**Product**
A radio-controlled tracked flail mulcher for steep banks.

**Who needs it and why**
- Road, rail and waterway contractors clear banks that are too steep for a tractor or for people on foot.
- They run the machine daily, repair it in their own workshop and pay for every lost day.

**Work**
- Clears grass, bramble and young woody scrub in a swath of at least 0.9 m.
- Cutting height can be set from 30 to 90 mm, and the cut follows the ground.
- Runs for two hours between refills or recharges.
- Travels at 6 km/h or more on level ground.

**Banks**
- Works across banks of up to 50°, and doesn't tip before 60°.
- Travels straight up and down 50° banks with the cutter raised.

**Size and mass**
- Passes a 1.4 m gate under its own power.
- No longer than 2.4 m in any position, to suit the trailer bed.
- No taller than 1.2 m, to work under branches.
- Dry mass up to 850 kg.

**Safety**
- Loss of radio, or a stop button on the machine, stops cutter, engine and travel, and holds the machine on the bank.
- No single electrical fault may defeat the stop.
- Stones are held back when cutting grass, yet tall growth can still enter.

**Environment**
- Outdoors all year, in mud, dust, rain and wet cuttings, with hidden stumps and stones.

**Upkeep**
- Cutters are changed on site with hand tools.
- Wearing and bought parts are ordinary trade sizes.

**Volume and price**
- 120 machines a year.
- A premium product: buyers pay for uptime and safety, not for looks.

The designer's answer:

**What the bank asks**

I size for 900 kg: the 850 kg limit plus fuel, oil and 20 kg of cuttings. On 50° the pull along the slope is 900 × 9.81 × sin 50° = 6.8 kN. To tip no sooner than 60°, the centre of mass must be lower than the half track width divided by 1.73.

**Petrol, with a vertical shaft**

The cutter can use 15 kW. Two hours of that is 30 kWh, or about 200 kg of battery at 150 Wh/kg, which the mass limit can't spare. I take a 779 cc V-twin petrol engine, 15 kW lasting, with about 16 l of fuel. Its shaft points down through the deck, so the pumps can stand beside it and their pulleys hang below. Pumps stacked under the engine would lift the heaviest bought part.

**A width that changes**

I estimate the centre of mass at 320 mm high. With tracks at 460 mm from the middle, the wheels' outer edges stand at 512 mm, and the machine tips at atan(512/320) = 58°. That misses. At 660 mm it tips at atan(712/320) = 66°, but the tracks then span 1,500 mm and miss the gate. So each track slides 200 mm. Raising the head by 180 mm lifts the centre of mass by 150 × 180/900 = 30 mm, to 350 mm.

Beams that meet in the middle would keep only 140 mm in their sleeves when run out. I set the four sleeves side by side across the whole chassis, so each beam keeps 445 mm inside and still covers its inner acetal bush.

The beams are 60 × 60 × 5 box in S355. The weight lies ahead of the right-hand pair, so the front one carries 380/270 = 1.41 times the track's load. With the whole machine on that track: 8.83 kN × 1.41 × 345 mm / 16.8 cm³ = 256 N/mm², against a yield of 355.

Each 40/25 gauge ram pulls 766 mm² × 16 N/mm² = 12 kN against the 6.8 kN along the slope. Check valves lock it.

**Driving and holding**

Ten teeth at 72 mm pitch give a pitch radius of 115 mm. The bank asks 6.8 kN × 0.115 m / 2 = 390 Nm of each motor. A 250 cc orbital motor gives 500 Nm at 150 bar, and its spring-applied brake holds 1,130 Nm. A 12 cc pump at 3,600 rpm sends 43 l/min to each motor; after leakage that is about 162 rpm, or 7 km/h.

One belt drives both travel pumps and the service pump. If it breaks, brake pressure is lost and both brakes close. Separate belts could leave one track driving.

A ram tensions each track with 804 mm² × 4 N/mm² = 3.2 kN. An accumulator precharged to 120 bar lets the idler back from 9.6 kN, when a stone enters the track.

**Power to a head that moves**

A hydraulic rotor drive would lose about a quarter of the power as heat. I use belts: clutch to bevel gearbox, gearbox to a cross shaft on the head, cross shaft to rotor. The gearbox output lies on the lift axis, so the second belt keeps its length as the head rises. Each banded pair is rated at 25 kW and the gearbox at 20 kW; the engine gives 18.5 kW at 3,600 rpm. But 20 kW is only 53 Nm, and the engine peaks at 54.5 Nm, before any shock from a stump: the gearbox must be a stronger one. The clutch carries 200 Nm, and its brake stops the rotor.

The rotor turns at 3,600 × 140/160 = 3,150 rpm. On a 300 mm swing that is 49 m/s. Sixteen Y flails, each welded from two halves, cut 1,000 mm at 62 mm spacing. Each pulls about 0.2 kg × 0.107 m × 330² = 2.3 kN on its M12 bolt. They swing, so they can fold back from a stone, and one bolt frees each.

**Following the ground, holding back stones**

In work the lift rams float and the head rides on its rear roller. The roller is 315 mm from the lift axis and the rotor 560 mm, so the first millimetres that the roller is set lower each raise the cut by 560/315 = 1.78 mm, and later ones by a little less, as the head swings up. With the roller's plates in the top holes of the head, the cut is about 18 mm. Three heights 25 mm apart would give 18, 62 and 103 mm, and miss both 30 and 90. So the head's other holes are 24 and 41 mm below the top ones, and the plates have a second row of holes 17 mm under the first. The lower row in the middle holes sets the roller 24 − 17 = 7 mm lower, for a cut of about 30 mm. The upper row gives about 60 mm in the middle holes. In the lowest the head turns by 6.98°, for a cut of 215 + 562 × sin(6.98° − 4.59°) − 150 = 88 mm.

Lifting needs 150 kg × 9.81 × 0.56 m = 820 Nm. Two rams pull 24.5 kN on an arm of at least 144 mm, or 3.5 kNm.

A fixed front would either stop tall scrub or let stones out. A hinged hood with a rubber curtain does both jobs. It weighs about 15 kg and needs 19 Nm; its ram gives 2.45 kN × 34 mm = 83 Nm at 50 bar when shut.

**Plate work for 120 a year**

This volume pays for no press or casting tools. The chassis, track frames and head are laser-cut and folded plate, welded and powder-coated. Most loaded plates are S355, the bulkheads, engine deck and most covers S235, flails and sprockets 450 HB wear plate. Where a plate is thick enough it is tapped; thinner ones get weld nuts. Wheels, axles and pins are turned. The fuel tank is rotomoulded in HDPE, which suits its tapered shape and needs only a cheap mould. The silencer is stainless steel.

**Stopping, wiring and hoses**

Two relays in series feed the valves, clutch, pumps and engine run line. The stop button and the radio each open both relay loops. The controller compares loops and relays before a start.

Travel hoses lie in a U beside the deck, which rolls as the track slides out. The leads to the valves, radio and beacon run on the right, away from the silencer.

**Build and repair order**

The chassis receives gearbox, lift frame and track units. Engine, pumps and controls are built on their deck and lowered in as one. The head follows, then hoses, tank, panels and cage; the belly plate closes last. The side belt is behind a cover with two bolts. The pump belt sits above the clutch, so changing it means taking the clutch off.

**Check against the brief**

Not yet in the model that follows: the stronger gearbox, and the winch, gentler stop, catalogue flails and lower roller holes asked for below. All five hold up its release.

- Swath: met, 1,000 mm.
- Cutting height: partly met by calculation, about 30, 60 and 88 mm, with 18 mm as a fourth setting. 90 mm is missed by 2 mm. The lowest holes in the head must be 42 mm below the top ones, not 41: the head then turns by 7.15°, for 215 + 562 × sin(7.15° − 4.59°) − 150 = 90 mm.
- Kinds of growth, and following the ground: to be tested.
- Two hours: to be tested; 15 kW should burn about 7 l/h.
- Speed: met by calculation, 7 km/h.
- Across 50°, tipping after 60°: tipping not shown. With the head raised and the lower track run out it comes at atan(712/350) = 64°, or sooner, as that track draws the centre of mass toward it; to be worked out from the parts' masses, and tested on a tilt table. Engine lubrication is open: the maker must release the engine for 50°, or it needs a dry sump. Grip is missed: it would have to reach tan 50° = 1.19, too much for rubber on wet grass, so a braked winch must hold the machine from above; its pull, its mass and a path for its rope clear of the flails are to be worked out.
- Straight up 50°: tipping and drive torque met by calculation; grip missed without the winch, and to be tested on it; engine lubrication open, as above.
- Straight down 50°, head raised: missed nose first. The centre of mass is about 220 mm behind the idlers, so the machine pitches onto its roller at atan(220/350) = 32°. It has to back down: the centre of mass is 710 mm ahead of the sprockets, so nose up it tips only at atan(710/350) = 64°. The controller must read the tilt sensor, stop the machine at 25° nose down, and then let it only back up. Braking there at 1 m/s² acts like a slope of atan((sin 25° + 0.1)/cos 25°) = 30°, too near 32° for an estimate: the 25° must be set anew once the centre of mass is measured. A stop by radio or button locks the tracks at once: where they grip better than 220/350 = 0.63, it can still pitch the machine onto its roller. Throttles must slow the pumps' centring and the brakes; to be tested.
- Gate: met, 1,241 mm with tracks in; the head sets it.
- Length: met as drawn, 2.02 m with the hood shut and 2.11 m open; the winch may add 0.29 m at most.
- Height: met, 1,052 mm over the beacon.
- Mass: budget 740 kg dry, which leaves 110 kg for the winch and the heavier gearbox; to be weighed.
- Stop and single faults: provided for in the circuit, except for the winch, whose brake must close together with the track brakes; to be tested. A fault list must first show that no live wire can short to the branches behind the relays.
- Stones: to be tested with the hood shut. With it open, people must stay well away. A warning sign on each side of the head says so. A stone test with the hood up must show how far, for the manual and the signs.
- Upkeep: flails change with hand tools, met. Trade sizes: met for belts, bearings and filters, missed for flails, sprockets, track wheels, skids, guide bushes, flap and curtain, which are made to drawing. The flails must become a catalogue type, their swing and pull worked out anew; would the buyer accept stocked spares for the rest? The pump belt is the slow job; would the buyer accept the lost hours?
- Mud, dust and rain: not shown. The control box, its plugs and the tilt sensor are IP67; the whole machine needs a spray and dust test.
- Price: not costed.

One more weak spot is clearance. The belly bolts stand 116 mm above ground, but the motor guards only 76 mm and, at the lowest cut, the lift arms 63 mm, so stumps will strike these first. The guards are 5 mm plate and bolt off; the arms' strength in such a blow must be worked out.

design.py (build123d, millimetres) builds the pieces and their assembly, and ends with product, the parts list, where each made piece names the folder of its shop programs. Its other words: bodies: what moves as one, the first standing still; joins: how the copies of a body hold; joints: a tree, each at 0 in the pose drawn; stops: copies that meet at the end of a range; loops: pins that close a linkage; couples: gears, screws, belts and cables; rolls: how it runs on the floor; cables: drawn only; order: each copy with the way it comes from, and how far; show: about six seconds of the product at work; along: threaded on before the wire is fixed; yearly: how many are made in a year; spec: the ratings, loads, sizes and flows of such a product; drives: what moves each axis; tools: tool points with their payload; tolerances: datums, sizes and fits that matter, by piece. Part 1 of 5:

FILE: design.py
"""Radio-controlled tracked flail mulcher with a V-twin engine and a widening undercarriage.

x is the machine's right, y forward, z up; y = 0 lies under the top bar of the cage."""
import math
from contextlib import contextmanager

from build123d import *


X, Y, Z = Vector(1, 0, 0), Vector(0, 1, 0), Vector(0, 0, 1)
LEFT, RIGHT = SIDES = (-1, 1)
SIDE_NAME = {LEFT: "left", RIGHT: "right"}
CUT = Mode.SUBTRACT
ON_BASE = (Align.CENTER, Align.CENTER, Align.MIN)
CLEAR = {3: 3.4, 4: 4.5, 6: 6.6, 8: 9, 10: 11, 12: 13.5}  # clearance holes, ISO 273 medium
CRANK_BOLT = 11.11  # 7/16-20 UNF, as in the end of the engine's shaft
PITCH = {3: 0.5, 4: 0.7, 6: 1, 8: 1.25, 10: 1.5, CRANK_BOLT: 1.27, 12: 1.75}
PIN_PLAY = 0.3  # a pin in a laser-cut lug
SEAM, RELIEF = 0.6, 1  # open corner between two flanges; how far a bend stops short of its neighbour
STUB = 18  # how far a hose fitting stands out


# ---------------------------------------------------------------- features

def across(x):
    """Sketch plane at x, with coordinates (y, z); it extrudes to the right."""
    return Plane.YZ.offset(x)


def facing(y):
    """Sketch plane at y, with coordinates (x, z); it extrudes to the rear."""
    return Plane.XZ.offset(-y)


def level(z):
    return Plane.XY.offset(z)


def seat(point, way):
    """Where a head bears on the work; way points out of it."""
    return Plane(origin=point, z_dir=way)


def polar(centre, radius, degrees):
    return centre[0] + radius * math.cos(math.radians(degrees)), centre[1] + radius * math.sin(math.radians(degrees))


def square(centre, side):
    return [(centre[0] + a * side / 2, centre[1] + b * side / 2) for a in SIDES for b in SIDES]


def flip(point):
    """The same point on the other side of the machine."""
    x, y, z = Vector(point)
    return Vector(-x, y, z)


def both(*seats):
    return [*seats, *(seat(flip(s.origin), flip(s.z_dir)) for s in seats)]


def twin(plane, thickness):
    """The place of a flat piece's copy on the other side of the machine."""
    return Plane(flip(plane.origin + plane.z_dir * thickness), flip(plane.x_dir), -flip(plane.z_dir))


def through(a, b, c, outward):
    """The plane of three points, looking outward."""
    a, b, c = Vector(a), Vector(b), Vector(c)
    normal = (b - a).cross(c - a)
    return Plane(a, b - a, normal if normal.dot(Vector(outward)) > 0 else -normal)


def on(plane, *point):
    """The point of a plane with two coordinates given and None for the third."""
    k = point.index(None)
    known = Vector(*(v or 0 for v in point))
    return known + (X, Y, Z)[k] * ((plane.origin - known).dot(plane.z_dir) / tuple(plane.z_dir)[k])


def crease(a, b, z):
    """The point at height z where two planes meet."""
    near, far = on(a, None, 0, z), on(a, None, 1, z)
    return near + (far - near) * ((b.origin - near).dot(b.z_dir) / (far - near).dot(b.z_dir))


def crease_across(a, b):
    """The point at x = 0 where two planes meet."""
    low, high = on(a, 0, None, 0), on(a, 0, None, 1)
    return low + (high - low) * ((b.origin - low).dot(b.z_dir) / (high - low).dot(b.z_dir))


def flat(plane, *points):
    return [tuple(plane.to_local_coords(Vector(p)))[:2] for p in points]


def outline(plane, corners, radius=0):
    """A sketch through corners (u, v) or (u, v, radius)."""
    with BuildSketch(plane) as sketch:
        with BuildLine():
            Polyline(*(c[:2] for c in corners), close=True)
        make_face()
        for corner in corners:
            if r := corner[2] if len(corner) > 2 else radius:
                fillet(sketch.vertices().sort_by_distance((*corner[:2], 0))[0], r)
    return sketch.sketch


def slab(plane, corners, thickness, radius=0, mode=Mode.ADD):
    extrude(outline(plane, corners, radius), thickness, dir=plane.z_dir, mode=mode)


def rectangle(us, vs):
    return [(us[0], vs[0]), (us[1], vs[0]), (us[1], vs[1]), (us[0], vs[1])]


def symmetric(half):
    """An outline from its right half."""
    return [*half, *((-c[0], *c[1:]) for c in reversed(half))]


def block(xs, ys, zs, radius=0, mode=Mode.ADD):
    slab(level(zs[0]), rectangle(xs, ys), zs[1] - zs[0], radius, mode)


def rod(start, end, d, mode=Mode.ADD):
    way = Vector(end) - Vector(start)
    with Locations(seat(start, way)):
        Cylinder(d / 2, way.length, align=ON_BASE, mode=mode)


def drill(seats, d, depth):
    with Locations(*seats):
        Cylinder(d / 2, depth, align=(Align.CENTER, Align.CENTER, Align.MAX), mode=CUT)


def pierce(plane, centres, d, thickness, length=0, angle=0):
    """Round holes, or slots with so much length between their centres, through a plate on that plane."""
    with BuildSketch(plane) as holes:
        with Locations(*centres):
            SlotCenterToCenter(length, d, rotation=angle) if length else Circle(d / 2)
    extrude(holes.sketch, thickness, dir=plane.z_dir, mode=CUT)


def lathe(profile, mode=Mode.ADD):
    """Revolves (radius, z) about z."""
    revolve(outline(Plane.XZ, profile), Axis.Z, mode=mode)


def stubs(ports, d):
    """Hose fittings, each given by its mouth and the way that it looks."""
    for port in ports:
        rod(port.offset(-STUB - 2).origin, port.origin, d)


def box_section(side, wall, radius, length):
    with BuildSketch() as section:
        RectangleRounded(side, side, radius)
        RectangleRounded(side - 2 * wall, side - 2 * wall, radius - wall, mode=CUT)
    extrude(section.sketch, length)


def wrap(wheels):
    """The closed line round wheels (centre, radius), listed anticlockwise; a negative radius presses on its back."""
    runs = []
    for (a, ra), (b, rb) in zip(wheels, [*wheels[1:], wheels[0]]):
        span = Vector(b) - Vector(a)
        out = span.normalized().rotate(Axis.Z, -math.degrees(math.acos((ra - rb) / span.length)))
        runs.append((Vector(a) + out * ra, Vector(b) + out * rb))
    edges = []
    for (start, end), (following, _) in zip(runs, [*runs[1:], runs[0]]):
        edges += [Edge.make_line(start, end), Edge.make_tangent_arc(end, end - start, following)]
    return Wire(edges)


def endless(wheels, section):
    """Sweeps a section (outward, z) round wheels."""
    path = wrap(wheels)
    ahead = path.tangent_at(0)
    sweep(outline(Plane(path.position_at(0), ahead.cross(Z), -ahead), section), path)


def bent_tube(points, d, wall, radius):
    with BuildLine() as path:
        FilletPolyline(*points, radius=radius)
    with BuildSketch(seat(points[0], Vector(points[1]) - Vector(points[0]))) as section:
        Circle(d / 2)
        Circle(d / 2 - wall, mode=CUT)
    sweep(section.sketch, path.wire())


def fold(thickness, radius, outward, *facets):
    """Folded sheet. Each facet lists the sharp corners of its outer face, and is bent up from the first earlier
    facet with which it shares an edge; any other shared edge becomes an open seam. outward: where the first facet looks."""
    rings = [[Vector(p) for p in facet] for facet in facets]
    spins = [sum((a.cross(b) for a, b in zip(ring, ring[1:] + ring[:1])), Vector()).normalized() for ring in rings]
    sides = [[(a, (b - a).normalized(), (b - a).length) for a, b in zip(ring, ring[1:] + ring[:1])] for ring in rings]
    inward = [[spin.cross(way) for _, way, _ in side] for spin, side in zip(spins, sides)]
    normals = {0: spins[0] if spins[0].dot(Vector(outward)) > 0 else -spins[0]}
    setback, bends = [[0] * len(ring) for ring in rings], []
    for child, parent in ((c, p) for c in range(len(rings)) for p in range(c)):
        for i, j in ((i, j) for i in range(len(rings[parent])) for j in range(len(rings[child]))):
            (a, way, length), (b, other, reach) = sides[parent][i], sides[child][j]
            low, high = sorted(((b - a).dot(way), (b + other * reach - a).dot(way)))
            if way.cross(other).length > 1e-6 or (b - a).cross(way).length > 1e-4 or min(high, length) - max(low, 0) < 1:
                continue
            axis = (-inward[parent][i]).cross(inward[child][j]).normalized()
            angle = (-inward[parent][i]).get_angle(inward[child][j])
            convex, lean = inward[child][j].dot(normals[parent]) < 0, math.tan(math.radians(angle / 2))
            if child in normals:
                back = thickness * lean * convex + SEAM / 2
            else:
                back = (radius + thickness * convex) * lean
                normals[child] = normals[parent].rotate(Axis((0, 0, 0), axis), angle)
                bends.append((parent, i, child, j, axis, angle, back, convex))
            setback[parent][i], setback[child][j] = max(setback[parent][i], back), back
    trimmed = []
    for k, side in enumerate(sides):
        starts = [a + way * back for (a, _, _), way, back in zip(side, inward[k], setback[k])]
        trimmed.append([starts[i - 1] + side[i - 1][1] * ((starts[i] - starts[i - 1]).dot(inward[k][i]) / side[i - 1][1].dot(inward[k][i])) for i in range(len(side))])
    faces = [(Face(Wire.make_polygon(ring)), normals[k]) for k, ring in enumerate(trimmed)]
    corners, folded = [], {edge for bend in bends for edge in (bend[:2], bend[2:4])}
    for parent, i, child, j, axis, angle, back, convex in bends:
        a, way, _ = sides[parent][i]
        relief = lambda k, n, end: RELIEF * (1 - 2 * end) * ((k, (n + 2 * end - 1) % len(sides[k])) in folded)
        spans = [sorted((trimmed[k][(n + end) % len(sides[k])] + sides[k][n][1] * relief(k, n, end) - a).dot(way) for end in (0, 1)) for k, n in ((parent, i), (child, j))]
        p, q = (a + inward[parent][i] * back + way * s for s in (max(s[0] for s in spans), min(s[1] for s in spans)))
        down, rest = -normals[parent] * thickness, inward[parent][i] * (setback[parent][i] - back)
        if rest.length > 1e-6:
            faces.append((Face(Wire.make_polygon([p, q, q + rest, p + rest])), normals[parent]))
        centre = p + normals[parent] * (-radius - thickness if convex else radius)
        corners.append(Solid.revolve(Face(Wire.make_polygon([p, q, q + down, p + down])), angle, Axis(centre, axis)))
    add([*(Solid.extrude(face, -normal * thickness) for face, normal in faces), *corners])


def strips(plane, profile, width):
    """The facets of a profile (u, v) that is folded from a strip, which runs from the plane along its normal."""
    return [[plane.from_local_coords((*p, w)) for p, w in ((a, 0), (b, 0), (b, width), (a, width))] for a, b in zip(profile, profile[1:])]


def mirrored(*facets):
    """These facets and their mirror images, in pairs."""
    return [f for facet in facets for f in (facet, [flip(p) for p in facet])]


def spanning(*half):
    """A facet across the middle, from its corners on one side."""
    return [*half, *(flip(p) for p in reversed(half))]


# ---------------------------------------------------------------- standard parts

FLANGE_BOLT = {6: (10, 6.6, 14.2), 8: (13, 8.1, 18), 10: (15, 9.2, 22.3), CRANK_BOLT: (15.9, 10, 23.6), 12: (16, 11.5, 26.6)}  # DIN 6921: flats, head, flange
PAN_SCREW = {3: (5.6, 2.4), 4: (8, 3.1)}  # ISO 7045: head across and high
CIRCLIP = {12: (11.5, 1, 1.7), 16: (15.2, 1, 2.2), 20: (19, 1.2, 2.6), 25: (23.9, 1.2, 3)}  # DIN 471: groove, thickness, width
WELD_NUT = {6: (11, 5), 8: (14, 6.5), 10: (17, 8)}  # DIN 929: flats, height
LOCK_NUT = {4: (7, 3.2, 5), 12: (18, 10.8, 14.4)}  # ISO 10511: flats, thread, height
WASHER = {6: (6.4, 17, 2), 8: (8.4, 24, 4), 10: (10.5, 40, 5), 12: (13, 50, 6)}  # bore, outside, thickness
PULLEY_SEAT, END_THREAD = 25, 24  # shaft ends, and the depth of their M10 threads
KEY_W, KEY_H, KEY_L, KEY_SUNK, KEYWAY_DEEP = 8, 7, 28, 4, 3.3  # DIN 6885 A
BALL_BORE, BALL_D, BALL_W, BALL_RACE, BALL_PRESS = 20, 47, 14, 28.6, 0.03  # bearing 6204; its turning outer ring is pressed in
GRUB_D, GROMMET_WALL, GROMMET_PLATE = 6, 3, 6


def make_bolt(d, length):
    flats, head, flange = FLANGE_BOLT[d]
    with BuildPart() as bolt:
        hexagon(flats, head)
        tip = PITCH[d]
        lathe([(0, -length), (d / 2 - 0.7 * tip, -length), (d / 2, tip - length), (d / 2, 0), (flange / 2, 0), (flange / 2, 0.15 * d), (0.45 * flats, 0.3 * d), (0, 0.3 * d)])
    return bolt.part


def make_screw(d, length):
    across_head, head = PAN_SCREW[d]
    with BuildPart() as screw:
        lathe([(0, -length), (d / 2, -length), (d / 2, 0), (across_head / 2, 0), (across_head / 2, head / 2), (0.55 * d, head), (0, head)])
        with Locations((0, 0, head)):
            Box(0.9 * d, 0.2 * d, head, mode=CUT)
            Box(0.2 * d, 0.9 * d, head, mode=CUT)
    return screw.part


def hexagon(flats, height):
    with BuildSketch() as section:
        RegularPolygon(flats / 2, 6, major_radius=False)
    extrude(section.sketch, height)


def make_lock_nut(d):
    flats, threaded, height = LOCK_NUT[d]
    with BuildPart() as nut:
        hexagon(flats, threaded)
        Cylinder(0.45 * flats, height, align=ON_BASE)
        Hole(d / 2)
    return nut.part


def make_weld_nut(d):
    with BuildPart() as nut:
        hexagon(*WELD_NUT[d])
        Hole(d / 2)
    return nut.part


def make_grub_screw():
    with BuildPart() as screw:  # ISO 4026 M6 x 6
        lathe([(0, -6), (2, -6), (GRUB_D / 2, -5), (GRUB_D / 2, 0), (0, 0)])
        with BuildSketch():
            RegularPolygon(1.5, 6, major_radius=False)
        extrude(amount=-2, mode=CUT)
    return screw.part


def make_ring(bore, d, height):
    with BuildPart() as ring:
        Cylinder(d / 2, height, align=ON_BASE)
        Hole(bore / 2)
    return ring.part


def make_grommet(hole):
    r, bore = hole / 2, hole / 2 - GROMMET_WALL
    with BuildPart() as grommet:
        lathe([(bore, -2, 1), (r + 2, -2, 1), (r + 2, 0), (r, 0), (r, GROMMET_PLATE), (r + 2, GROMMET_PLATE), (r + 2, GROMMET_PLATE + 2, 1), (bore, GROMMET_PLATE + 2, 1)])
    return grommet.part


def make_circlip(d):
    groove, thickness, width = CIRCLIP[d]
    with BuildPart() as clip:
        with BuildSketch():
            Circle(groove / 2 + width)
            with Locations(*(polar((0, 0), groove / 2 + width, a) for a in (-18, 18))):
                Circle(0.7 * width)
            Circle(groove / 2, mode=CUT)
            Rectangle(d, 0.06 * d, align=(Align.MIN, Align.CENTER), mode=CUT)
        extrude(amount=thickness)
    return clip.part


def key_shape(d, z, width=KEY_W, length=KEY_L, mode=Mode.ADD, sunk=KEY_SUNK, high=KEY_H):
    """A parallel key, or its keyseat, on the +x side of a shaft along z."""
    with BuildSketch(Plane((d / 2 - sunk, 0, z), Z, X)) as seat_outline:
        SlotOverall(length, width)
    extrude(seat_outline.sketch, high, mode=mode)


def keyed_bore(d, zs, width=KEY_W):
    rod((0, 0, zs[0]), (0, 0, zs[1]), d, CUT)
    block((0, d / 2 + KEYWAY_DEEP), (-width / 2, width / 2), zs, mode=CUT)


def make_key():
    with BuildPart() as key:
        key_shape(2 * KEY_SUNK, 0)
    return key.part


# Headed pins with a circlip: name -> diameter, grip.
PINS = {"Ram pin": (20, 42.5), "Pivot pin": (25, 61.5), "Hood ram pin": (16, 37.5), "Hinge pin": (12, 17.5)}
PIN_HEAD, PIN_HEAD_OVER, PIN_END, PIN_UNDER, LEAD_IN = 4, 3, 4, 0.1, 0.8


def make_pin(name):
    d, grip = PINS[name]
    groove, clip, _ = CIRCLIP[d]
    r, head, slot = (d - PIN_UNDER) / 2, d / 2 + PIN_HEAD_OVER, -grip - clip - 0.1
    with BuildPart() as pin:
        lathe([(0, PIN_HEAD), (head - LEAD_IN, PIN_HEAD), (head, PIN_HEAD - LEAD_IN), (head, 0), (r, 0), (r, -grip), (groove / 2, -grip), (groove / 2, slot),
               (r, slot), (r, slot - PIN_END + LEAD_IN), (r - LEAD_IN, slot - PIN_END), (0, slot - PIN_END)])
    return pin.part


# Flanged bearing units: bore, side, bolt spacing, flange, hub across and high, inner ring across and long, bolt, grams
UNITS = {"UCF204": (20, 86, 64, 12, 60, 25.5, 30, 33.3, 10, 610), "UCF206": (30, 108, 83, 14, 80, 31, 40, 40.2, 10, 1100), "UCF207": (35, 117, 92, 16, 90, 34, 46, 44.4, 12, 1500)}
GRUB_FROM_END, GRUB_ANGLES = 4.2, (-60, 60)


def make_unit_housing(size):
    bore, side, spacing, flange, hub, high, ring, _, bolt, _ = UNITS[size]
    with BuildPart() as housing:
        block((-side / 2, side / 2), (-side / 2, side / 2), (0, flange), (side - spacing) / 2)
        lathe([(0, flange), (hub / 2, flange), (0.46 * hub, high), (0.39 * hub, high), (0.39 * hub, high - 6), (0, high - 6)])
        rod((0, 0, flange + 6), (0, hub / 2 + 8, flange + 6), 6)  # grease nipple
        Hole(ring / 2 + 0.05)
        pierce(Plane.XY, square((0, 0), spacing), bolt + 2, flange)
    return housing.part


def grub_seats(size):
    bore, length = UNITS[size][0], UNITS[size][7]
    return [seat((*polar((0, 0), bore / 2 + 6, a), length - GRUB_FROM_END), (*polar((0, 0), 1, a), 0)) for a in GRUB_ANGLES]


def make_unit_ring(size):
    bore, _, _, _, _, high, ring, length, _, _ = UNITS[size]
    with BuildPart() as inner:
        lathe([(bore / 2, 2), (ring / 2, 2), (ring / 2, length), (bore / 2, length)])
        drill(grub_seats(size), GRUB_D, 8)
    return inner.part


# Welded double-acting rams, 180 bar: bore, rod, stroke, closed from pin to pin, pin, eye width.
RAMS = {"Gauge ram": (40, 25, 200, 325, 20, 25), "Lift ram": (40, 25, 75, 240, 20, 25), "Hood ram": (32, 20, 68, 251, 16, 20)}
RAM_WALL, RAM_NECK, RAM_BASE, RAM_PISTON, RAM_PORT = 5, 12, 14, 22, 10


def ram_eye(name, x, way):
    pin, width = RAMS[name][4:6]
    rod((x, -width / 2, 0), (x, width / 2, 0), 2 * pin)
    block(sorted((x, x + way * (pin + RAM_NECK + 1))), (-width / 2, width / 2), (-0.7 * pin, 0.7 * pin))
    rod((x, -width / 2, 0), (x, width / 2, 0), pin + 0.1, CUT)


def ram_ports(name):
    """The mouths of the two G1/4 ports; the ram lies along x from its rear pin, which lies along y."""
    bore, _, stroke, _, pin, _ = RAMS[name]
    return [seat((pin + RAM_NECK + RAM_BASE + s, bore / 2 + RAM_WALL + RAM_PORT, 0), Y) for s in (4, stroke)]


def make_ram_barrel(name):
    bore, rod_d, stroke, closed, pin, _ = RAMS[name]
    floor, front = pin + RAM_NECK + RAM_BASE, closed - pin - RAM_NECK - 4
    with BuildPart() as barrel:
        rod((pin + RAM_NECK, 0, 0), (front, 0, 0), bore + 2 * RAM_WALL)
        chamfer(barrel.edges().filter_by(GeomType.CIRCLE), 2)
        stubs(ram_ports(name), 20)
        rod((floor, 0, 0), (floor + stroke + RAM_PISTON, 0, 0), bore, CUT)
        rod((floor, 0, 0), (front, 0, 0), rod_d + 0.1, CUT)
        ram_eye(name, 0, 1)
    return barrel.part


def make_ram_rod(name):
    bore, rod_d, _, closed, pin, _ = RAMS[name]
    floor = pin + RAM_NECK + RAM_BASE
    with BuildPart() as ram:
        rod((floor, 0, 0), (floor + RAM_PISTON, 0, 0), bore - 0.1)
        rod((floor, 0, 0), (closed - pin - RAM_NECK + 1, 0, 0), rod_d)
        ram_eye(name, closed, -1)
    return ram.part


# ---------------------------------------------------------------- chassis

TUB_X, TUB_SIDE_T, TUB_T, TUB_R = 297, 8, 6, 10  # half width outside, side plates, other plates, inside bend radius
TUB_IN = TUB_X - TUB_SIDE_T
TUB_REAR, TUB_FRONT = -345, 305  # rear faces of the two bulkheads
TUB_LOW, TUB_RIM, TUB_FLANGE = 130, 345, 55
DECK_Z, DECK_T, DECK_X = 440, 6, 240
DECK_UNDER = DECK_Z - DECK_T
NOSE_Z, NOSE_T, NOSE_TIP = 500, 8, 672
NOSE_YS, NOSE_FINGER = (440, 604), 215  # the lifted head's belt guard and shaft bracket come up between the fingers
NOSE_UNDER = NOSE_Z - NOSE_T
TUB_SIDE = [(TUB_REAR, TUB_LOW), (410, TUB_LOW, 30), (465, 180, 30), (500, 300, 60), (630, 440, 60), (NOSE_TIP, 470, 10), (NOSE_TIP, NOSE_UNDER), (420, NOSE_UNDER, 20),
            (350, DECK_UNDER, 10), (TUB_FRONT - 4, DECK_UNDER, 5), (285, TUB_RIM, 8), (TUB_REAR, TUB_RIM)]
COVER_BOLT_Z, PILLAR_BOLT_YS, SKIRT_Y, SKIRT_BOLT_STEP = 327, (-7, -60, -222, -277), 147, 104
SKIRT_BOLT_YS = [SKIRT_Y + k * SKIRT_BOLT_STEP for k in (-1, 0, 1)]
LIFT_PIVOT, LIFT_ANCHOR, LIFT_RAM_X = (400, 215), (362, 375), 262  # (y, z)
BOSS_D, BOSS_L, BUSH_D, BUSH_L, BUSH_PRESS = 50, 30, 28, 25, 0.04
LUG_T, LUG_GAP, LUG_R = 8, 13, 22  # ram lugs: plate, half the gap, radius round the pin

BEAM_Z, BEAM_YS = 185, {LEFT: (70, -200), RIGHT: (-20, -290)}
SLEEVE, SLEEVE_WALL, SLEEVE_R, SLEEVE_X = 80, 4, 8, 340
BEAM, BEAM_WALL, BEAM_R, BEAM_L = 60, 5, 10, 829
GUIDE_L, GUIDE_STATIONS, GUIDE_BOLT_X, GUIDE_LEAD_IN = 50, (25, 415), 13, 1  # stations from the sleeve's mouth
GUIDE_PLAY, BEAM_PLAY = 0.5, 0.8  # a bush in its sleeve, and a beam in its bush; the bushes are milled to the measured sizes of each lot of tube
SEAM_RELIEF, TUBE_PLAY = (16, 1.5), 0.5  # a bush's groove for the sleeve's weld bead: cutter, depth; a side, round a tube in a plate (EN 10219), where it lies on the lower edge
GAUGE_Y, GAUGE_ANCHOR_X, GAUGE_STROKE = -110, 25, RAMS["Gauge ram"][2]
SHIM = (20.1, 28, 0.5)  # DIN 988, on top of the eye
GAUGE_LUG_ZS = [BEAM_Z - RAMS["Gauge ram"][5] / 2 + z for z in (-LUG_T, 2 * LUG_GAP)]  # the eye lies on the lower lug
SLEEVE_YS = [y for ys in BEAM_YS.values() for y in ys]

TAIL_X, TAIL_T, TANK_T = 175, 5, 4  # the tail is the oil tank
LID_Z = 410  # the lid meets the flat of the rear bulkhead, below its bend, and is welded all round
LID_UNDER = LID_Z - TUB_T
TAIL_SKIN = [(TUB_REAR, 235), (-640, 235), (-690, 322), (-705, 376), (-705, LID_UNDER)]
SHELF_Z, SHELF_T, SHELF_X, SHELF_YS, SHELF_KNEE = 670, 6, 236, (-655, -382), -490
TAIL_SIDE = [(TUB_REAR, 229), (-644, 229, 15), (-696, 320, 30), (-718, 399, 30), (-718, DECK_Z, 10), (-670, 470, 20), (-652, SHELF_Z - SHELF_T), (-400, SHELF_Z - SHELF_T),
             (-400, 645, 10), (-565, 610, 25), (-560, 470, 25), (-520, DECK_Z, 20), (TUB_REAR, DECK_Z)]
COOLER_Y, COOLER_Z, COOLER_BOLT_ZS = -617, 548, (490, 630)
FILTER_AT, FILTER_BOLT, FILTER_HOLE, FILTER_FLANGE = (-100, -455), 62, 62, 76
OIL_NECK_AT, OIL_NECK_LEAN, OIL_NECK_D, OIL_NECK_BORE, OIL_NECK_L, OIL_NECK_THREAD = (112, -530), 30, 42, 35, 140, 14  # filled from the right side
LID_BOSS = (20, 24, 8, 18)  # across, long, thread and its depth: blind, so that no bolt lets oil out
BATTERY_AT, BATTERY_SIZE = (75, -434), (175, 87, 155)
TRAY_T, TRAY_H, TRAY_HALF, MAT_T = 3, 20, (70, 46), 4  # air blows between the hot lid and the battery's tray
TRAY_Z = LID_Z + TRAY_H
STRAP_T, STRAP_W, STRAP_Y, STRAP_BOLT_Z = 2, 30, -422, 698
VALVE_AT, VALVE_BOLT_X, RADIO_AT, RADIO_BOLT_X = (62, 502), 127, (-142, 490), 55
VALVE_PITCH, VALVE_WINDOW = 32, (112, 30)  # of the G1/4 ports, with room for a spanner; half the opening under them
FOOT_T, FOOT_BOLT_X, FOOT_BOLT_YS = 6, 232, (490, 640)
COWL_T, COWL_FOOT_Y, COWL_BOLT_X = 2, 580, 140
GEARBOX, GEARBOX_EAR, GEARBOX_BOLT_X, GEARBOX_BOLT_Z = 110, 12, 78, 48
GEARBOX_BOLTS = [(x, LIFT_PIVOT[1] + z) for x in (-GEARBOX_BOLT_X, GEARBOX_BOLT_X) for z in (-GEARBOX_BOLT_Z, GEARBOX_BOLT_Z)]
BELT_WINDOW = (-178, 90), (298, 368)  # in the front bulkhead, for the cutter belt and its jockey
ACCESS_HOLE, GLAND_HOLE, HOSE_HOLE = 34, 40, 64
FRONT_HOSES, REAR_HOSES = (165, 315), (222, 350)  # (x, z) of the holes in the bulkheads
HOOP_D, HOOP_R, HOOP_X, HOOP_Y, HOOP_HALF = 8, 16, 238, -464, 28  # the hoses of a track slide through a hoop of round bar
HOOP = [(x, HOOP_Y, REAR_HOSES[1] + z) for x, z in ((TAIL_X + TAIL_T, -HOOP_HALF), (HOOP_X, -HOOP_HALF), (HOOP_X, HOOP_HALF), (TAIL_X + TAIL_T, HOOP_HALF))]
TANK_STOP_X, TANK_STOP_Y, TANK_STOP_H = 110, -645, 50  # the shelf's rear rim
TANK_PORTS, DRAIN_BOSS = [(-445, 301), (-498, 321)], (24, 10)
DRAIN = seat((0, -560, TAIL_SKIN[0][1] - DRAIN_BOSS[1]), -Z)

DECK_BOLTS = [*both(seat((205, TUB_REAR + 36, DECK_Z), Z)), *both(seat((170, TUB_FRONT + 36, DECK_UNDER - TUB_T), -Z))]
BELLY_T = 6
BELLY_BOLTS = [seat((x, y, TUB_LOW - BELLY_T), -Z) for x in (-245, 0, 245) for y in (TUB_REAR + 36, TUB_FRONT + TUB_T - 36)]
GEARBOX_SEATS = [seat((x, TUB_FRONT + TUB_T + GEARBOX_EAR, z), Y) for x, z in GEARBOX_BOLTS]
FOOT_BOLTS = both(*(seat((FOOT_BOLT_X, y, NOSE_Z + FOOT_T), Z) for y in FOOT_BOLT_YS))
COWL_FOOT_BOLTS = both(seat((COWL_BOLT_X, COWL_FOOT_Y + 12, NOSE_Z + COWL_T), Z))
EAR_T = 8  # mounting ears of the bought boxes
VALVE_BOLTS = [seat((VALVE_AT[0] + s * VALVE_BOLT_X, VALVE_AT[1], NOSE_Z + EAR_T), Z) for s in SIDES]
RADIO_BOLTS = [seat((RADIO_AT[0] + s * RADIO_BOLT_X, RADIO_AT[1], NOSE_Z + EAR_T), Z) for s in SIDES]
FILTER_BOLTS = [seat((FILTER_AT[0] + s * FILTER_BOLT, FILTER_AT[1], LID_Z + EAR_T), Z) for s in SIDES]
BATTERY_BOLTS = [seat((BATTERY_AT[0], BATTERY_AT[1] + s * (BATTERY_SIZE[1] / 2 + 18), TRAY_Z + STRAP_T), Z) for s in SIDES]
STRAP_BOLTS = both(seat((SHELF_X + STRAP_T, STRAP_Y, STRAP_BOLT_Z), X))
PANEL_T, PANEL_R = 3, 3
GRILLE_TOP_BOLTS = both(seat((140, -645, SHELF_Z + PANEL_T), Z))


def tube_opening(y, side, radius, thickness):
    half = side / 2 + TUBE_PLAY
    slab(across(0), rectangle((y - half, y + half), (BEAM_Z - side / 2, BEAM_Z + half + TUBE_PLAY)), thickness, radius, CUT)


def make_tub_side():
    with BuildPart() as side:
        slab(across(0), TUB_SIDE, TUB_SIDE_T)
        for y in SLEEVE_YS:
            tube_opening(y, SLEEVE, SLEEVE_R, TUB_SIDE_T)
        pierce(across(0), [(GAUGE_Y, BEAM_Z + 6)], 58, TUB_SIDE_T, 16, 90)
        pierce(across(0), [LIFT_PIVOT], BOSS_D + 0.3, TUB_SIDE_T)
        pierce(across(0), [LIFT_ANCHOR], ACCESS_HOLE, TUB_SIDE_T)  # the ram's pin goes in here
        pierce(across(0), [(y, COVER_BOLT_Z) for y in (*PILLAR_BOLT_YS, *SKIRT_BOLT_YS)], 8, TUB_SIDE_T)
    return side.part


def make_rear_bulkhead():
    with BuildPart() as bulkhead:
        top, reach = DECK_X, TUB_REAR + TUB_FLANGE
        fold(TUB_T, TUB_R, -Y,
             spanning((TUB_IN, TUB_REAR, TUB_LOW), (TUB_IN, TUB_REAR, 380), (top, TUB_REAR, 405), (top, TUB_REAR, DECK_UNDER)),
             spanning((top, TUB_REAR, DECK_UNDER), (top, reach, DECK_UNDER), (160, reach, DECK_UNDER), (140, reach - 16, DECK_UNDER)),
             spanning((TUB_IN, TUB_REAR, TUB_LOW), (TUB_IN, reach, TUB_LOW)))
        pierce(facing(TUB_REAR + TUB_T), [(s * REAR_HOSES[0], REAR_HOSES[1]) for s in SIDES], HOSE_HOLE, TUB_T)
        drill(DECK_BOLTS[:2], CLEAR[10], DECK_T + TUB_T)
        drill(BELLY_BOLTS, CLEAR[8], BELLY_T + TUB_T)
    return bulkhead.part


def make_front_bulkhead():
    with BuildPart() as bulkhead:
        face = TUB_FRONT + TUB_T
        fold(TUB_T, TUB_R, Y, *strips(across(-TUB_IN), [(face, TUB_LOW), (face, DECK_UNDER - TUB_T), (TUB_FRONT + TUB_FLANGE, DECK_UNDER - TUB_T)], 2 * TUB_IN),
             spanning((TUB_IN, face, TUB_LOW), (TUB_IN, face - TUB_FLANGE, TUB_LOW)))
        slab(facing(face), rectangle(*BELT_WINDOW), TUB_T, 12, CUT)
        pierce(facing(face), [FRONT_HOSES], HOSE_HOLE, TUB_T)
        drill(DECK_BOLTS[2:], CLEAR[10], TUB_T)
        drill(BELLY_BOLTS, CLEAR[8], BELLY_T + TUB_T)
        drill(GEARBOX_SEATS, CLEAR[10], GEARBOX_EAR + TUB_T)
    return bulkhead.part


def make_belly_plate():
    with BuildPart() as belly:
        block((-TUB_X, TUB_X), (TUB_REAR, TUB_FRONT + TUB_T), (TUB_LOW - BELLY_T, TUB_LOW), 20)
        drill(BELLY_BOLTS, CLEAR[8], BELLY_T)
        pierce(level(TUB_LOW - BELLY_T), [(x, y) for x in (-200, 200) for y in (GAUGE_Y, 200)], 16, BELLY_T, 60)  # drains
    return belly.part


SLEEVE_HOLES = [seat((s * GUIDE_BOLT_X, SLEEVE / 2, z), Y) for z in GUIDE_STATIONS for s in SIDES]


def make_sleeve():
    with BuildPart() as sleeve:
        box_section(SLEEVE, SLEEVE_WALL, SLEEVE_R, 2 * SLEEVE_X)
        drill(SLEEVE_HOLES, CLEAR[10], SLEEVE_WALL)
    return sleeve.part


GUIDE_OUTSIDE, GUIDE_INSIDE, GUIDE_RADII, GUIDE_HOLE = SLEEVE - 2 * SLEEVE_WALL - GUIDE_PLAY, BEAM + BEAM_PLAY, (SLEEVE_R - SLEEVE_WALL + 1, BEAM_R - 1), 10.5


def make_guide_bush():
    outside, inside = GUIDE_OUTSIDE, GUIDE_INSIDE
    with BuildPart() as bush:
        block((-outside / 2, outside / 2), (-outside / 2, outside / 2), (-GUIDE_L / 2, GUIDE_L / 2), GUIDE_RADII[0])
        block((-inside / 2, inside / 2), (-inside / 2, inside / 2), (-GUIDE_L / 2, GUIDE_L / 2), GUIDE_RADII[1], CUT)
        chamfer(bush.faces().filter_by(Axis.Z).edges(), GUIDE_LEAD_IN)
        pierce(level(-GUIDE_L / 2), [(outside / 2 + SEAM_RELIEF[0] / 2 - SEAM_RELIEF[1], 0)], SEAM_RELIEF[0], GUIDE_L)
        drill([seat((s * GUIDE_BOLT_X, outside / 2, 0), Y) for s in SIDES], GUIDE_HOLE, 8)  # for the tips of the retaining bolts
    return bush.part


def make_gauge_anchor():
    with BuildPart() as anchor:
        block((-GAUGE_ANCHOR_X - LUG_R, GAUGE_ANCHOR_X + LUG_R), (BEAM_YS[LEFT][1] + SLEEVE / 2, BEAM_YS[RIGHT][0] - SLEEVE / 2), (0, LUG_T))
        pierce(Plane.XY, [(s * GAUGE_ANCHOR_X, GAUGE_Y) for s in SIDES], 20 + PIN_PLAY, LUG_T)
    return anchor.part


def make_lift_anchor():
    """A rib up the bulkhead and under its flange, which spreads the ram's force."""
    (y, z), face, low, top = LIFT_ANCHOR, TUB_FRONT + TUB_T, TUB_LOW + 35, DECK_UNDER - TUB_T
    with BuildPart() as lug:
        slab(across(0), [(face, low), (face + 20, low, 8), (y + LUG_R, z - LUG_R, 60), (y + LUG_R, z + 14, 20), (TUB_FRONT + TUB_FLANGE - 4, top), (face + TUB_R + 1, top), (face, top - TUB_R - 1)], LUG_T)
        pierce(across(0), [LIFT_ANCHOR], 20 + PIN_PLAY, LUG_T)
    return lug.part


def make_pivot_boss():
    r, bore = BOSS_D / 2, BUSH_D / 2
    with BuildPart() as boss:
        lathe([(bore + 0.5, 0), (r - 1, 0), (r, 1), (r, BOSS_L - 1), (r - 1, BOSS_L), (bore + 0.5, BOSS_L), (bore, BOSS_L - 0.5), (bore, 0.5)])
    return boss.part


def make_nose_plate():
    with BuildPart() as nose:
        slab(level(NOSE_UNDER), symmetric([(TUB_X, NOSE_YS[0]), (TUB_X, NOSE_TIP), (NOSE_FINGER, NOSE_TIP), (NOSE_FINGER, NOSE_YS[1])]), NOSE_T, 8)
        block(*((at - half, at + half) for at, half in zip(VALVE_AT, VALVE_WINDOW)), (NOSE_UNDER, NOSE_Z), 10, CUT)  # the hoses go down here
        drill([*FOOT_BOLTS, *VALVE_BOLTS], 8, EAR_T + NOSE_T)
        drill([*COWL_FOOT_BOLTS, *RADIO_BOLTS], 6, EAR_T + NOSE_T)
    return nose.part


def make_tail_side():
    with BuildPart() as side:
        slab(across(0), TAIL_SIDE, TAIL_T)
        pierce(across(0), [(COOLER_Y, z) for z in COOLER_BOLT_ZS], CLEAR[8], TAIL_T)
        pierce(across(0), TANK_PORTS, CLEAR[10], TAIL_T)
    return side.part


def make_tail_skin():
    with BuildPart() as skin:
        fold(TANK_T, 6, -Z, *strips(across(-TAIL_X), TAIL_SKIN, 2 * TAIL_X))
        drill([DRAIN], 12.5, DRAIN_BOSS[1] + TANK_T)
    return skin.part


def make_tank_lid():
    with BuildPart() as lid:
        block((-TAIL_X, TAIL_X), (TAIL_SKIN[-1][0], TUB_REAR), (LID_UNDER, LID_Z))
        pierce(level(LID_UNDER), [FILTER_AT], FILTER_HOLE, TUB_T)
        pierce(level(LID_UNDER), [OIL_NECK_AT], OIL_NECK_BORE, TUB_T)
        drill(FILTER_BOLTS, CLEAR[8], EAR_T + TUB_T)
    return lid.part


def make_battery_tray():
    """About the middle of the battery, on the lid; a tab at each end takes the strap."""
    (x, y), tab, reach = TRAY_HALF, STRAP_W / 2 + 1, BATTERY_SIZE[1] / 2 + 30
    with BuildPart() as tray:
        fold(TRAY_T, 3, Z, spanning(*((u, v, TRAY_H) for u, v in ((tab, -reach), (tab, -y), (x, -y), (x, y), (tab, y), (tab, reach)))),
             *mirrored([(x, v, w) for v, w in rectangle((-y, y), (0, TRAY_H))]))
        pierce(level(TRAY_H - TRAY_T), [(0, s.origin.Y - BATTERY_AT[1]) for s in BATTERY_BOLTS], CLEAR[8], TRAY_T)
    return tray.part


def make_hose_hoop():
    with BuildPart() as hoop:
        with BuildLine() as path:
            FilletPolyline(*HOOP, radius=HOOP_R)
        with BuildSketch(seat(HOOP[0], X)) as section:
            Circle(HOOP_D / 2)
        sweep(section.sketch, path.wire())
    return hoop.part


def make_tank_shelf():
    rear, front = SHELF_YS
    under, rim = SHELF_Z - SHELF_T, STRAP_BOLT_Z + 16
    x, y = TANK_STOP_X, TANK_STOP_Y
    notch = [(x, y), (x, y + 22), (x + 8, y + 22), (x + 8, rear)]
    with BuildPart() as shelf:
        fold(SHELF_T, TUB_R, -Z, spanning(*((*p, under) for p in (*notch, (195, rear), (195, SHELF_KNEE - 40), (SHELF_X, SHELF_KNEE - 15), (SHELF_X, front)))),
             *mirrored([(SHELF_X, SHELF_KNEE + 10, under), (SHELF_X, front, under), (SHELF_X, front, rim), (SHELF_X, SHELF_KNEE + 10, rim)]),
             spanning((SHELF_X, front, under), (SHELF_X, front, SHELF_Z + 36)), spanning((x, y, under), (x, y, SHELF_Z + TANK_STOP_H)))
        pierce(level(under), [tuple(s.origin)[:2] for s in (*FILTER_BOLTS, BATTERY_BOLTS[0])], 24, SHELF_T)  # for a socket wrench
        drill([*STRAP_BOLTS, *GRILLE_TOP_BOLTS], 6, PANEL_T + SHELF_T)
    return shelf.part


# ---------------------------------------------------------------- track units
# Their x runs outward from the middle of the track.

TRACK_X = {LEFT: 460, RIGHT: 460 + GAUGE_STROKE}
TRACK_W, TRACK_PITCH, TRACK_LINKS, CARCASS, TREAD, CORD = 180, 72, 35, 20, 20, 8.6  # cord: pitch line above the inner face
TRACK_INSIDE = CARCASS + TREAD
HORN_IN, HORN_OUT, HORN_H, HORN_L, WINDOW_W, WINDOW_L = 14, 30, 20, 28, 26, 40
GROOVE_W, GROOVE_SKEW, MID_GROOVE = 20, 12, 11
TEETH, SPROCKET_R, SPROCKET_T, TOOTH_H, TOOTH_ROOT, TOOTH_TIP = 10, 106, 20, 19, 36, 16
ROLLER_R, IDLER_R, WHEEL_X, WHEEL_WAIST, WAIST_X = 55, 75, 52, 24, 33
SPROCKET, APEX, IDLER = (-620, TRACK_INSIDE + SPROCKET_R), (-255, 300), (310, TRACK_INSIDE + IDLER_R)
ROLLERS = [(-430 + 130 * k, TRACK_INSIDE + ROLLER_R) for k in range(4)] + [APEX]
FRAME_X, FRAME_T, INNER_T, FRAME_CUT = 64, 8, 12, -485  # inner faces of the side plates; the outer one, the inner one that carries the motor; where the outer one ends
FRAME_OUT, INNER_OUT = FRAME_X + FRAME_T, FRAME_X + INNER_T
TAKE_UP, SLIDER_D = (-35, 15), 24
FRAME_NOSE = (290, 118), 56  # it stays inside the idler's rim when that is pushed right back
FRAME_RIM = [(SPROCKET, 84), FRAME_NOSE, (APEX, 38)]
FORK_T, FORK_X, FORK_H, YOKE_T, YOKE_Y = 6, 63.5, 50, 20, IDLER[0] - 104
TENSION_BASE, TENSION_WALL_T, FRAME_WEB = 73, 12, (-440, 205)
TWIN_R, TWIN_W = 38, 24  # under the centre of mass two narrow rollers stand on one axle, one each side of the tension ram
TWIN_ROLLERS = (130, TRACK_INSIDE + TWIN_R)
MOTOR_PILOT, MOTOR_BOLTS, MOTOR_NOSE, MOTOR_END, MOTOR_D, MOTOR_SHAFT, MOTOR_KEY = 90, 90, -24, -255, 110, 32, 10
HUB_D, HUB_L, HUB_FLANGE, HUB_BOLT_R, HUB_BOLTS = 60, 58, 112, 43, 5
ACCUMULATOR_X, ACCUMULATOR_D = -220, 48
ACCUMULATOR_ENDS = Vector(ACCUMULATOR_X, -365, 255), Vector(ACCUMULATOR_X, -580, 222)
ACCUMULATOR = Plane((ACCUMULATOR_ENDS[0] + ACCUMULATOR_ENDS[1]) / 2, X, X.cross(ACCUMULATOR_ENDS[0] - ACCUMULATOR_ENDS[1]))
ACCUMULATOR_FOOT, ACCUMULATOR_BOLT_Y = 30, 22
PIPE_D, PIPE_WALL, PIPE_R, PIPE_SUNK = 10, 1.5, 20, 12
PIPE = [(0, -382, 280), (0, -382, 320), (0, SPROCKET[0], 266), (0, SPROCKET[0], 203)]
UNION_D, UNION_PITCH, UNION_THREAD, UNION_FLATS, UNION_CAP = 16, 1.5, 10, 19, 3  # DIN 3870, 10 L
MOTOR_PORT_Z = 62
MOTOR_PORTS = [seat((x, 0, MOTOR_PORT_Z + STUB), Z) for x in (-185, -145, -110)]  # A and B in G1/2, brake in G1/4
TENSION_PORT = seat((ACCUMULATOR_D / 2 + 12, *tuple(ACCUMULATOR_ENDS[0] * 0.85 + ACCUMULATOR_ENDS[1] * 0.15)[1:]), X)
TENSION_INLET, ADAPTOR_L, ADAPTOR_THREAD = seat((32, 0, 20), X), 56, 11  # the ram's M12 x 1.5 port is brought out through the frame plate
GUARD_T, GUARD_Y, GUARD_LOW, GUARD_HIGH, GUARD_BOLT_Y = 5, 78, -70, 42, 30  # about the motor's axis
AXLE_COLLAR, AXLE_THREAD, AXLE_PLAY, AXLE_UNDER, BALL_SEAT_X = 26, 28, 0.1, 0.02, WHEEL_X - BALL_W  # the axle stands still, and slips into its bearings
AXLE_ENDS = {"Roller": FRAME_X - AXLE_PLAY, "Idler": FORK_X - FORK_T - AXLE_PLAY}
SPACER_BORE, SPACER_D = 20.2, 28  # between a bearing's inner ring and the plate


def track_wheels(above):
    return [(SPROCKET, SPROCKET_R + above), (IDLER, IDLER_R + above), (APEX, ROLLER_R + above)]


def make_track():
    """Lies in the xy plane. The first window is under the sprocket's axis."""
    edge, top = TRACK_W / 2, TRACK_INSIDE - CORD
    half = [(-CORD, HORN_IN), (-CORD - HORN_H, HORN_IN + 2), (-CORD - HORN_H, HORN_OUT - 4), (-CORD, HORN_OUT), (-CORD, edge - 3), (-CORD + 3, edge), (CARCASS - CORD, edge),
            (top, edge - 9), (top, MID_GROOVE + 3), (CARCASS - CORD, MID_GROOVE)]
    path = wrap(track_wheels(CORD))

    def stations(shift):
        at = [(k + shift) / TRACK_LINKS % 1 for k in range(TRACK_LINKS)]
        return [Plane(path.position_at(s), path.tangent_at(s), Z) for s in at]  # x along the track, y toward the wheels

    with BuildPart() as window:
        block((-WINDOW_L / 2, WINDOW_L / 2), (-top - 5, CORD + 3), (-WINDOW_W / 2, WINDOW_W / 2))
        block(((HORN_L - TRACK_PITCH) / 2, (TRACK_PITCH - HORN_L) / 2), (CORD + 0.2, CORD + HORN_H + 10), (-HORN_OUT - 1, HORN_OUT + 1))
    with BuildPart() as groove:
        slab(level(-edge), symmetric([(GROOVE_W / 2 - 3, CORD - CARCASS), (GROOVE_W / 2 + 6, -top - 4)]), 2 * edge)
        split(bisect_by=level(edge / 2 + 10), keep=Keep.BOTTOM)
        split(bisect_by=level(-edge / 2), keep=Keep.TOP)
    with BuildPart() as track:
        endless(track_wheels(CORD), [*half, *((u, -v) for u, v in reversed(half))])
        with Locations(*stations(0)):
            add(window.part, mode=CUT)
        for side in SIDES:  # the lugs of the two halves are staggered
            with Locations(*stations(side / 4)):
                add(Pos(0, 0, side * (edge / 2 + 4)) * Rot(0, 90 - 90 * side + side * GROOVE_SKEW, 0) * groove.part, mode=CUT)
    return track.part


def frame_plate(thickness):
    extrude(across(0) * Face(wrap(FRAME_RIM)), thickness, dir=X)
    pierce(across(0), [*ROLLERS, TWIN_ROLLERS], CLEAR[12], thickness)
    pierce(across(0), [(IDLER[0] + sum(TAKE_UP) / 2, IDLER[1])], SLIDER_D + 0.6, thickness, TAKE_UP[1] - TAKE_UP[0])


def make_inner_frame_plate(side):
    with BuildPart() as plate:
        frame_plate(INNER_T)
        pierce(across(0), [SPROCKET], MOTOR_PILOT + 0.4, INNER_T)
        pierce(across(0), square(SPROCKET, MOTOR_BOLTS), CLEAR[12], INNER_T)
        pierce(across(0), [(TENSION_BASE + TENSION_INLET.origin.Z, IDLER[1])], 24, INNER_T)  # for the tension ram's adaptor
        for y in BEAM_YS[side]:
            tube_opening(y, BEAM, BEAM_R, INNER_T)
    return plate.part


def make_outer_frame_plate():
    with BuildPart() as plate:
        frame_plate(FRAME_T)
        split(bisect_by=facing(FRAME_CUT), keep=Keep.BOTTOM)
        fillet(plate.edges().filter_by(Axis.X).group_by(Axis.Y)[0], 25)
    return plate.part


def make_beam():
    with BuildPart() as beam:
        box_section(BEAM, BEAM_WALL, BEAM_R, BEAM_L)
    return beam.part


GAUGE_LUG_L = TRACK_X[LEFT] - INNER_OUT - GAUGE_ANCHOR_X - RAMS["Gauge ram"][3]  # from the plate to the pin


def make_gauge_lug():
    with BuildPart() as lug:
        slab(Plane.XY, [(0, -38), (GAUGE_LUG_L + LUG_R, -LUG_R, 18), (GAUGE_LUG_L + LUG_R, LUG_R, 18), (0, 38)], LUG_T)
        pierce(Plane.XY, [(GAUGE_LUG_L, 0)], 20 + PIN_PLAY, LUG_T)
    return lug.part


def make_tension_wall():
    with BuildPart() as wall:
        slab(facing(0), rectangle((-FRAME_X, FRAME_X), (-21, 32)), TENSION_WALL_T)
        pierce(facing(0), [(0, 0)], CLEAR[12], TENSION_WALL_T)
    return wall.part


def make_frame_web():
    with BuildPart() as web:
        slab(facing(0), rectangle((-FRAME_X, FRAME_X), (-45, 45)), FRAME_T)
        pierce(facing(0), [(0, 0)], 40, FRAME_T, 40)  # mud falls out here
    return web.part


def make_accumulator_bracket():
    with BuildPart() as bracket:
        slab(Plane.XY, [(-25, -38, 12), (-ACCUMULATOR_X - INNER_OUT, -45), (-ACCUMULATOR_X - INNER_OUT, 45), (-25, 38, 12)], FRAME_T)
        pierce(Plane.XY, [(0, s * ACCUMULATOR_BOLT_Y) for s in SIDES], CLEAR[8], FRAME_T)
    return bracket.part


def make_wheel(radius):
    """A spool that runs on both sides of the guide horns, with a seat for a 6204 bearing in each end."""
    seat_r, bore = (BALL_D - BALL_PRESS) / 2, BALL_D / 2 - 3.5
    half = [(radius - WHEEL_WAIST, WAIST_X), (radius, WAIST_X), (radius, WHEEL_X - 2), (radius - 2, WHEEL_X), (seat_r + 0.5, WHEEL_X), (seat_r, WHEEL_X - 0.5), (seat_r, BALL_SEAT_X), (bore, BALL_SEAT_X)]
    with BuildPart() as wheel:
        lathe([*half, *((r, -z) for r, z in reversed(half))])
    return wheel.part


def make_twin_roller():
    """Runs beside the guide horns on one 6204 bearing; they push it against the bearing's shoulder."""
    seat_r, bore, outer = (BALL_D - BALL_PRESS) / 2, BALL_D / 2 - 3.5, WAIST_X + TWIN_W
    with BuildPart() as roller:
        lathe([(bore, WAIST_X), (TWIN_R - 2, WAIST_X), (TWIN_R, WAIST_X + 2), (TWIN_R, outer - 2), (TWIN_R - 2, outer), (seat_r + 0.5, outer), (seat_r, outer - 0.5), (seat_r, BALL_SEAT_X), (bore, BALL_SEAT_X)])
    return roller.part


def make_axle(kind):
    r, half_length = (BALL_BORE - AXLE_UNDER) / 2, AXLE_ENDS[kind]
    half = [(AXLE_COLLAR / 2, BALL_SEAT_X), (r, BALL_SEAT_X), (r, half_length - 0.5), (r - 0.5, half_length), (0, half_length)]
    with BuildPart() as axle:
        lathe([*half, *((x, -z) for x, z in reversed(half))])
        drill([seat(Z * s * half_length, Z * s) for s in SIDES], 12, AXLE_THREAD)
    return axle.part


def make_spacer(kind):
    return make_ring(SPACER_BORE, SPACER_D, AXLE_ENDS[kind] - WHEEL_X - AXLE_PLAY)


def make_idler_yoke():
    with BuildPart() as yoke:
        slab(facing(YOKE_T), rectangle((FORK_T - FORK_X, FORK_X - FORK_T), (-FORK_H / 2, FORK_H / 2)), YOKE_T)
        pierce(facing(YOKE_T), [(0, 0)], CLEAR[12], YOKE_T)
    return yoke.part


def make_fork_leg():
    """About the idler's axis."""
    rear, half = YOKE_Y - IDLER[0], FORK_H / 2
    with BuildPart() as leg:
        slab(across(0), [(rear, -half), (half, -half, 20), (half, half, 20), (rear, half)], FORK_T)
        pierce(across(0), [(0, 0)], CLEAR[12], FORK_T)
    return leg.part

SLIDER_L = INNER_OUT + 0.5 - FORK_X


def make_idler_slider():
    r = SLIDER_D / 2
    with BuildPart() as slider:
        lathe([(CLEAR[12] / 2, 0), (r - 0.5, 0), (r, 0.5), (r, SLIDER_L - 0.5), (r - 0.5, SLIDER_L), (CLEAR[12] / 2, SLIDER_L)])
    return slider.part


TENSION_FLOOR, TENSION_PISTON, TENSION_BARREL = 22, 12, 94  # along the ram, from its base


def make_hose_adaptor():
    with BuildPart() as adaptor:
        hexagon(17, ADAPTOR_L)
        rod(Z * -ADAPTOR_THREAD, Z * 0, 12)
    return adaptor.part


def make_tension_barrel():
    with BuildPart() as barrel:
        Cylinder(22, TENSION_BARREL, align=ON_BASE)
        rod(Z * TENSION_INLET.origin.Z, TENSION_INLET.origin, 20)
        drill([TENSION_INLET], 12, ADAPTOR_THREAD + 2)
        rod(Z * TENSION_FLOOR, Z * (TENSION_FLOOR + TENSION_PISTON + TAKE_UP[1] - TAKE_UP[0]), 32, CUT)
        rod(Z * TENSION_FLOOR, Z * TENSION_BARREL, 22.1, CUT)
        drill([seat((0, 0, 0), -Z)], 12, 19)
    return barrel.part


def make_tension_rod():
    tail, tip = TENSION_FLOOR - TAKE_UP[0], YOKE_Y - TENSION_BASE
    with BuildPart() as plunger:
        rod(Z * tail, Z * (tail + TENSION_PISTON), 31.9)
        rod(Z * tail, Z * tip, 22)
        drill([seat(Z * tip, Z)], 12, 24)
    return plunger.part


def union_stud(mouth, length):
    """An upright boss for the charge pipe, with the thread of its union nut."""
    rod(mouth - Z * length, mouth - Z * (UNION_THREAD + 2), 20)
    rod(mouth - Z * length, mouth, UNION_D)
    drill([seat(mouth, Z)], PIPE_D, PIPE_SUNK)


def make_union_nut():
    """z = 0 is the end of its thread."""
    with BuildPart() as nut:
        hexagon(UNION_FLATS, UNION_THREAD + UNION_CAP)
        rod(Z * 0, Z * UNION_THREAD, UNION_D, CUT)
        Hole(PIPE_D / 2 + 0.2)
    return nut.part


def make_track_motor():
    """Orbital wheel motor with its disc brake, along x about its own axis."""
    with BuildPart() as motor:
        slab(across(-INNER_OUT - 22), rectangle((-60, 60), (-60, 60)), 22, 15)
        rod(X * -INNER_OUT, X * MOTOR_NOSE, MOTOR_PILOT)
        rod(X * -INNER_OUT, X * -190, MOTOR_D - 8)
        rod(X * -190, X * MOTOR_END, MOTOR_D)
        block((-202, -99), (-22, 22), (0, MOTOR_PORT_Z), 4)
        stubs(MOTOR_PORTS[:2], 25)
        stubs(MOTOR_PORTS[2:], 16)
        mouth = PIPE[-1][2] - SPROCKET[1] + PIPE_SUNK
        union_stud(Vector(ACCUMULATOR_X, 0, mouth), mouth)
        drill([seat((-INNER_OUT, y, z), X) for y, z in square((0, 0), MOTOR_BOLTS)], 12, 22)
        drill([seat((MOTOR_END, s * GUARD_BOLT_Y, 0), -X) for s in SIDES], 10, 20)
        drill([seat(X * MOTOR_NOSE, X)], 42.1, 110)
    return motor.part


def make_motor_shaft():
    """Along z from the shoulder; 32 mm with a 10 mm key."""
    with BuildPart() as shaft:
        rod(Z * -109, Z * 1, 42)
        rod(Z * 1, Z * HUB_L, MOTOR_SHAFT - 0.03)
        key_shape(MOTOR_SHAFT, HUB_L / 2, MOTOR_KEY - 0.04, 45)
        drill([seat(Z * HUB_L, Z)], 12, 26)
    return shaft.part


HUB_FACE = -SPROCKET_T / 2 - MOTOR_NOSE - 1
HUB_HOLES = [polar((0, 0), HUB_BOLT_R, 360 * (k + 0.5) / HUB_BOLTS) for k in range(HUB_BOLTS)]


def make_sprocket_hub():
    bore = MOTOR_SHAFT / 2
    with BuildPart() as hub:
        lathe([(bore + LEAD_IN, 0), (HUB_FLANGE / 2 - 1, 0), (HUB_FLANGE / 2, 1), (HUB_FLANGE / 2, HUB_FACE), (HUB_D / 2, HUB_FACE), (HUB_D / 2, HUB_L - 1), (HUB_D / 2 - 1, HUB_L),
               (bore + LEAD_IN, HUB_L), (bore, HUB_L - LEAD_IN), (bore, LEAD_IN)])
        keyed_bore(MOTOR_SHAFT, (0, HUB_L), MOTOR_KEY)
        pierce(Plane.XY, HUB_HOLES, 10, HUB_FACE)
    return hub.part


def make_sprocket():
    with BuildPart() as sprocket:
        with BuildSketch():
            Circle(SPROCKET_R)
            tooth = outline(Plane.XY, [(SPROCKET_R - 4, -TOOTH_ROOT / 2), (SPROCKET_R + TOOTH_H, -TOOTH_TIP / 2, 6), (SPROCKET_R + TOOTH_H, TOOTH_TIP / 2, 6), (SPROCKET_R - 4, TOOTH_ROOT / 2)])
            with PolarLocations(0, TEETH):
                add(tooth)
        extrude(amount=SPROCKET_T)
        pierce(Plane.XY, [(0, 0)], HUB_D + 0.3, SPROCKET_T)
        pierce(Plane.XY, [polar((0, 0), 72, 360 * k / HUB_BOLTS) for k in range(HUB_BOLTS)], 32, SPROCKET_T)  # mud falls out here
        pierce(Plane.XY, HUB_HOLES, CLEAR[10], SPROCKET_T)
    return sprocket.part


def make_motor_guard():
    end, mouth = MOTOR_END - GUARD_T, -INNER_OUT - 6  # after a knock from below its floor lands on the motor's flange
    with BuildPart() as guard:
        fold(GUARD_T, 8, -Z, [(x, y, GUARD_LOW) for x, y in rectangle((end, mouth), (-GUARD_Y, GUARD_Y))],
             *([(x, s * GUARD_Y, z) for x, z in rectangle((end, mouth), (GUARD_LOW, GUARD_HIGH))] for s in SIDES),
             [(end, y, z) for y, z in rectangle((-GUARD_Y, GUARD_Y), (GUARD_LOW, GUARD_HIGH))])
        pierce(across(end), [(s * GUARD_BOLT_Y, 0) for s in SIDES], CLEAR[10], GUARD_T)
    return guard.part


def make_accumulator():
    """Piston accumulator with a check valve and a mounting foot; x = 0 on its axis."""
    shift = X * ACCUMULATOR_X
    front, rear = (end - shift for end in ACCUMULATOR_ENDS)
    foot = Plane(ACCUMULATOR.origin - shift, X, ACCUMULATOR.z_dir).offset(-ACCUMULATOR_FOOT)
    mouth = Vector(PIPE[0]) + Z * PIPE_SUNK
    with BuildPart() as accumulator:
        rod(front, rear, ACCUMULATOR_D)
        chamfer(accumulator.edges().filter_by(GeomType.CIRCLE), 4)
        slab(foot, rectangle((-15, 15), (-35, 35)), 20)
        union_stud(mouth, 35)
        stubs([TENSION_PORT], 16)
        drill([seat(foot.from_local_coords((0, s * ACCUMULATOR_BOLT_Y)), -foot.z_dir) for s in SIDES], 8, 14)
    return accumulator.part


def make_charge_pipe():
    with BuildPart() as pipe:
        bent_tube(PIPE, PIPE_D, PIPE_WALL, PIPE_R)
    return pipe.part


# ---------------------------------------------------------------- power pack: engine, pumps, belts, exhaust

CRANK, ENGINE_BOLTS = (0, 190), 180  # (x, y); bolt square
CRANK_D, CRANK_KEY, CRANK_L, CRANK_THREAD, CRANK_BOLT_L = 28.575, 6.35, 109.5, 32, 57  # 1 1/8 x 4 5/16 inch engine shaft with a 1/4 inch key; its bolt is 2 1/4 inch long
PULLEY_TOP, PULLEY_L = 422, 40
PUMP_AT, PUMP_SHAFT, PUMP_PILOT, PUMP_BOLTS, PUMP_H = {s: (s * 105, -215) for s in SIDES}, 15, 82.55, 106.4, 150  # SAE A flange
# Every drive is a banded pair of XPA belts (ISO 4183 grooves): on 140 mm at 3600 rpm the pair is rated 25 kW.
RIB_W, RIB_H, RIB_ABOVE, RIB_PITCH, BAND_T, RIM_W = 12.7, 10, 2.8, 15, 2, 35  # top width, height, top above the pitch line; band; a pulley's rim
DRIVE_D, ROTOR_PULLEY_D, JOCKEY_D = 140, 160, 90  # on the pitch line
PULLEYS = {"Engine pulley": (DRIVE_D, CRANK_D, CRANK_KEY, RIM_W), "Pump pulley": (DRIVE_D, PUMP_SHAFT, 5, PULLEY_L),  # pitch diameter, bore, key, length
           "Drive pulley": (DRIVE_D, PULLEY_SEAT, KEY_W, PULLEY_L), "Rotor pulley": (ROTOR_PULLEY_D, PULLEY_SEAT, KEY_W, PULLEY_L)}
GROOVE_FLANK = math.tan(math.radians(19))
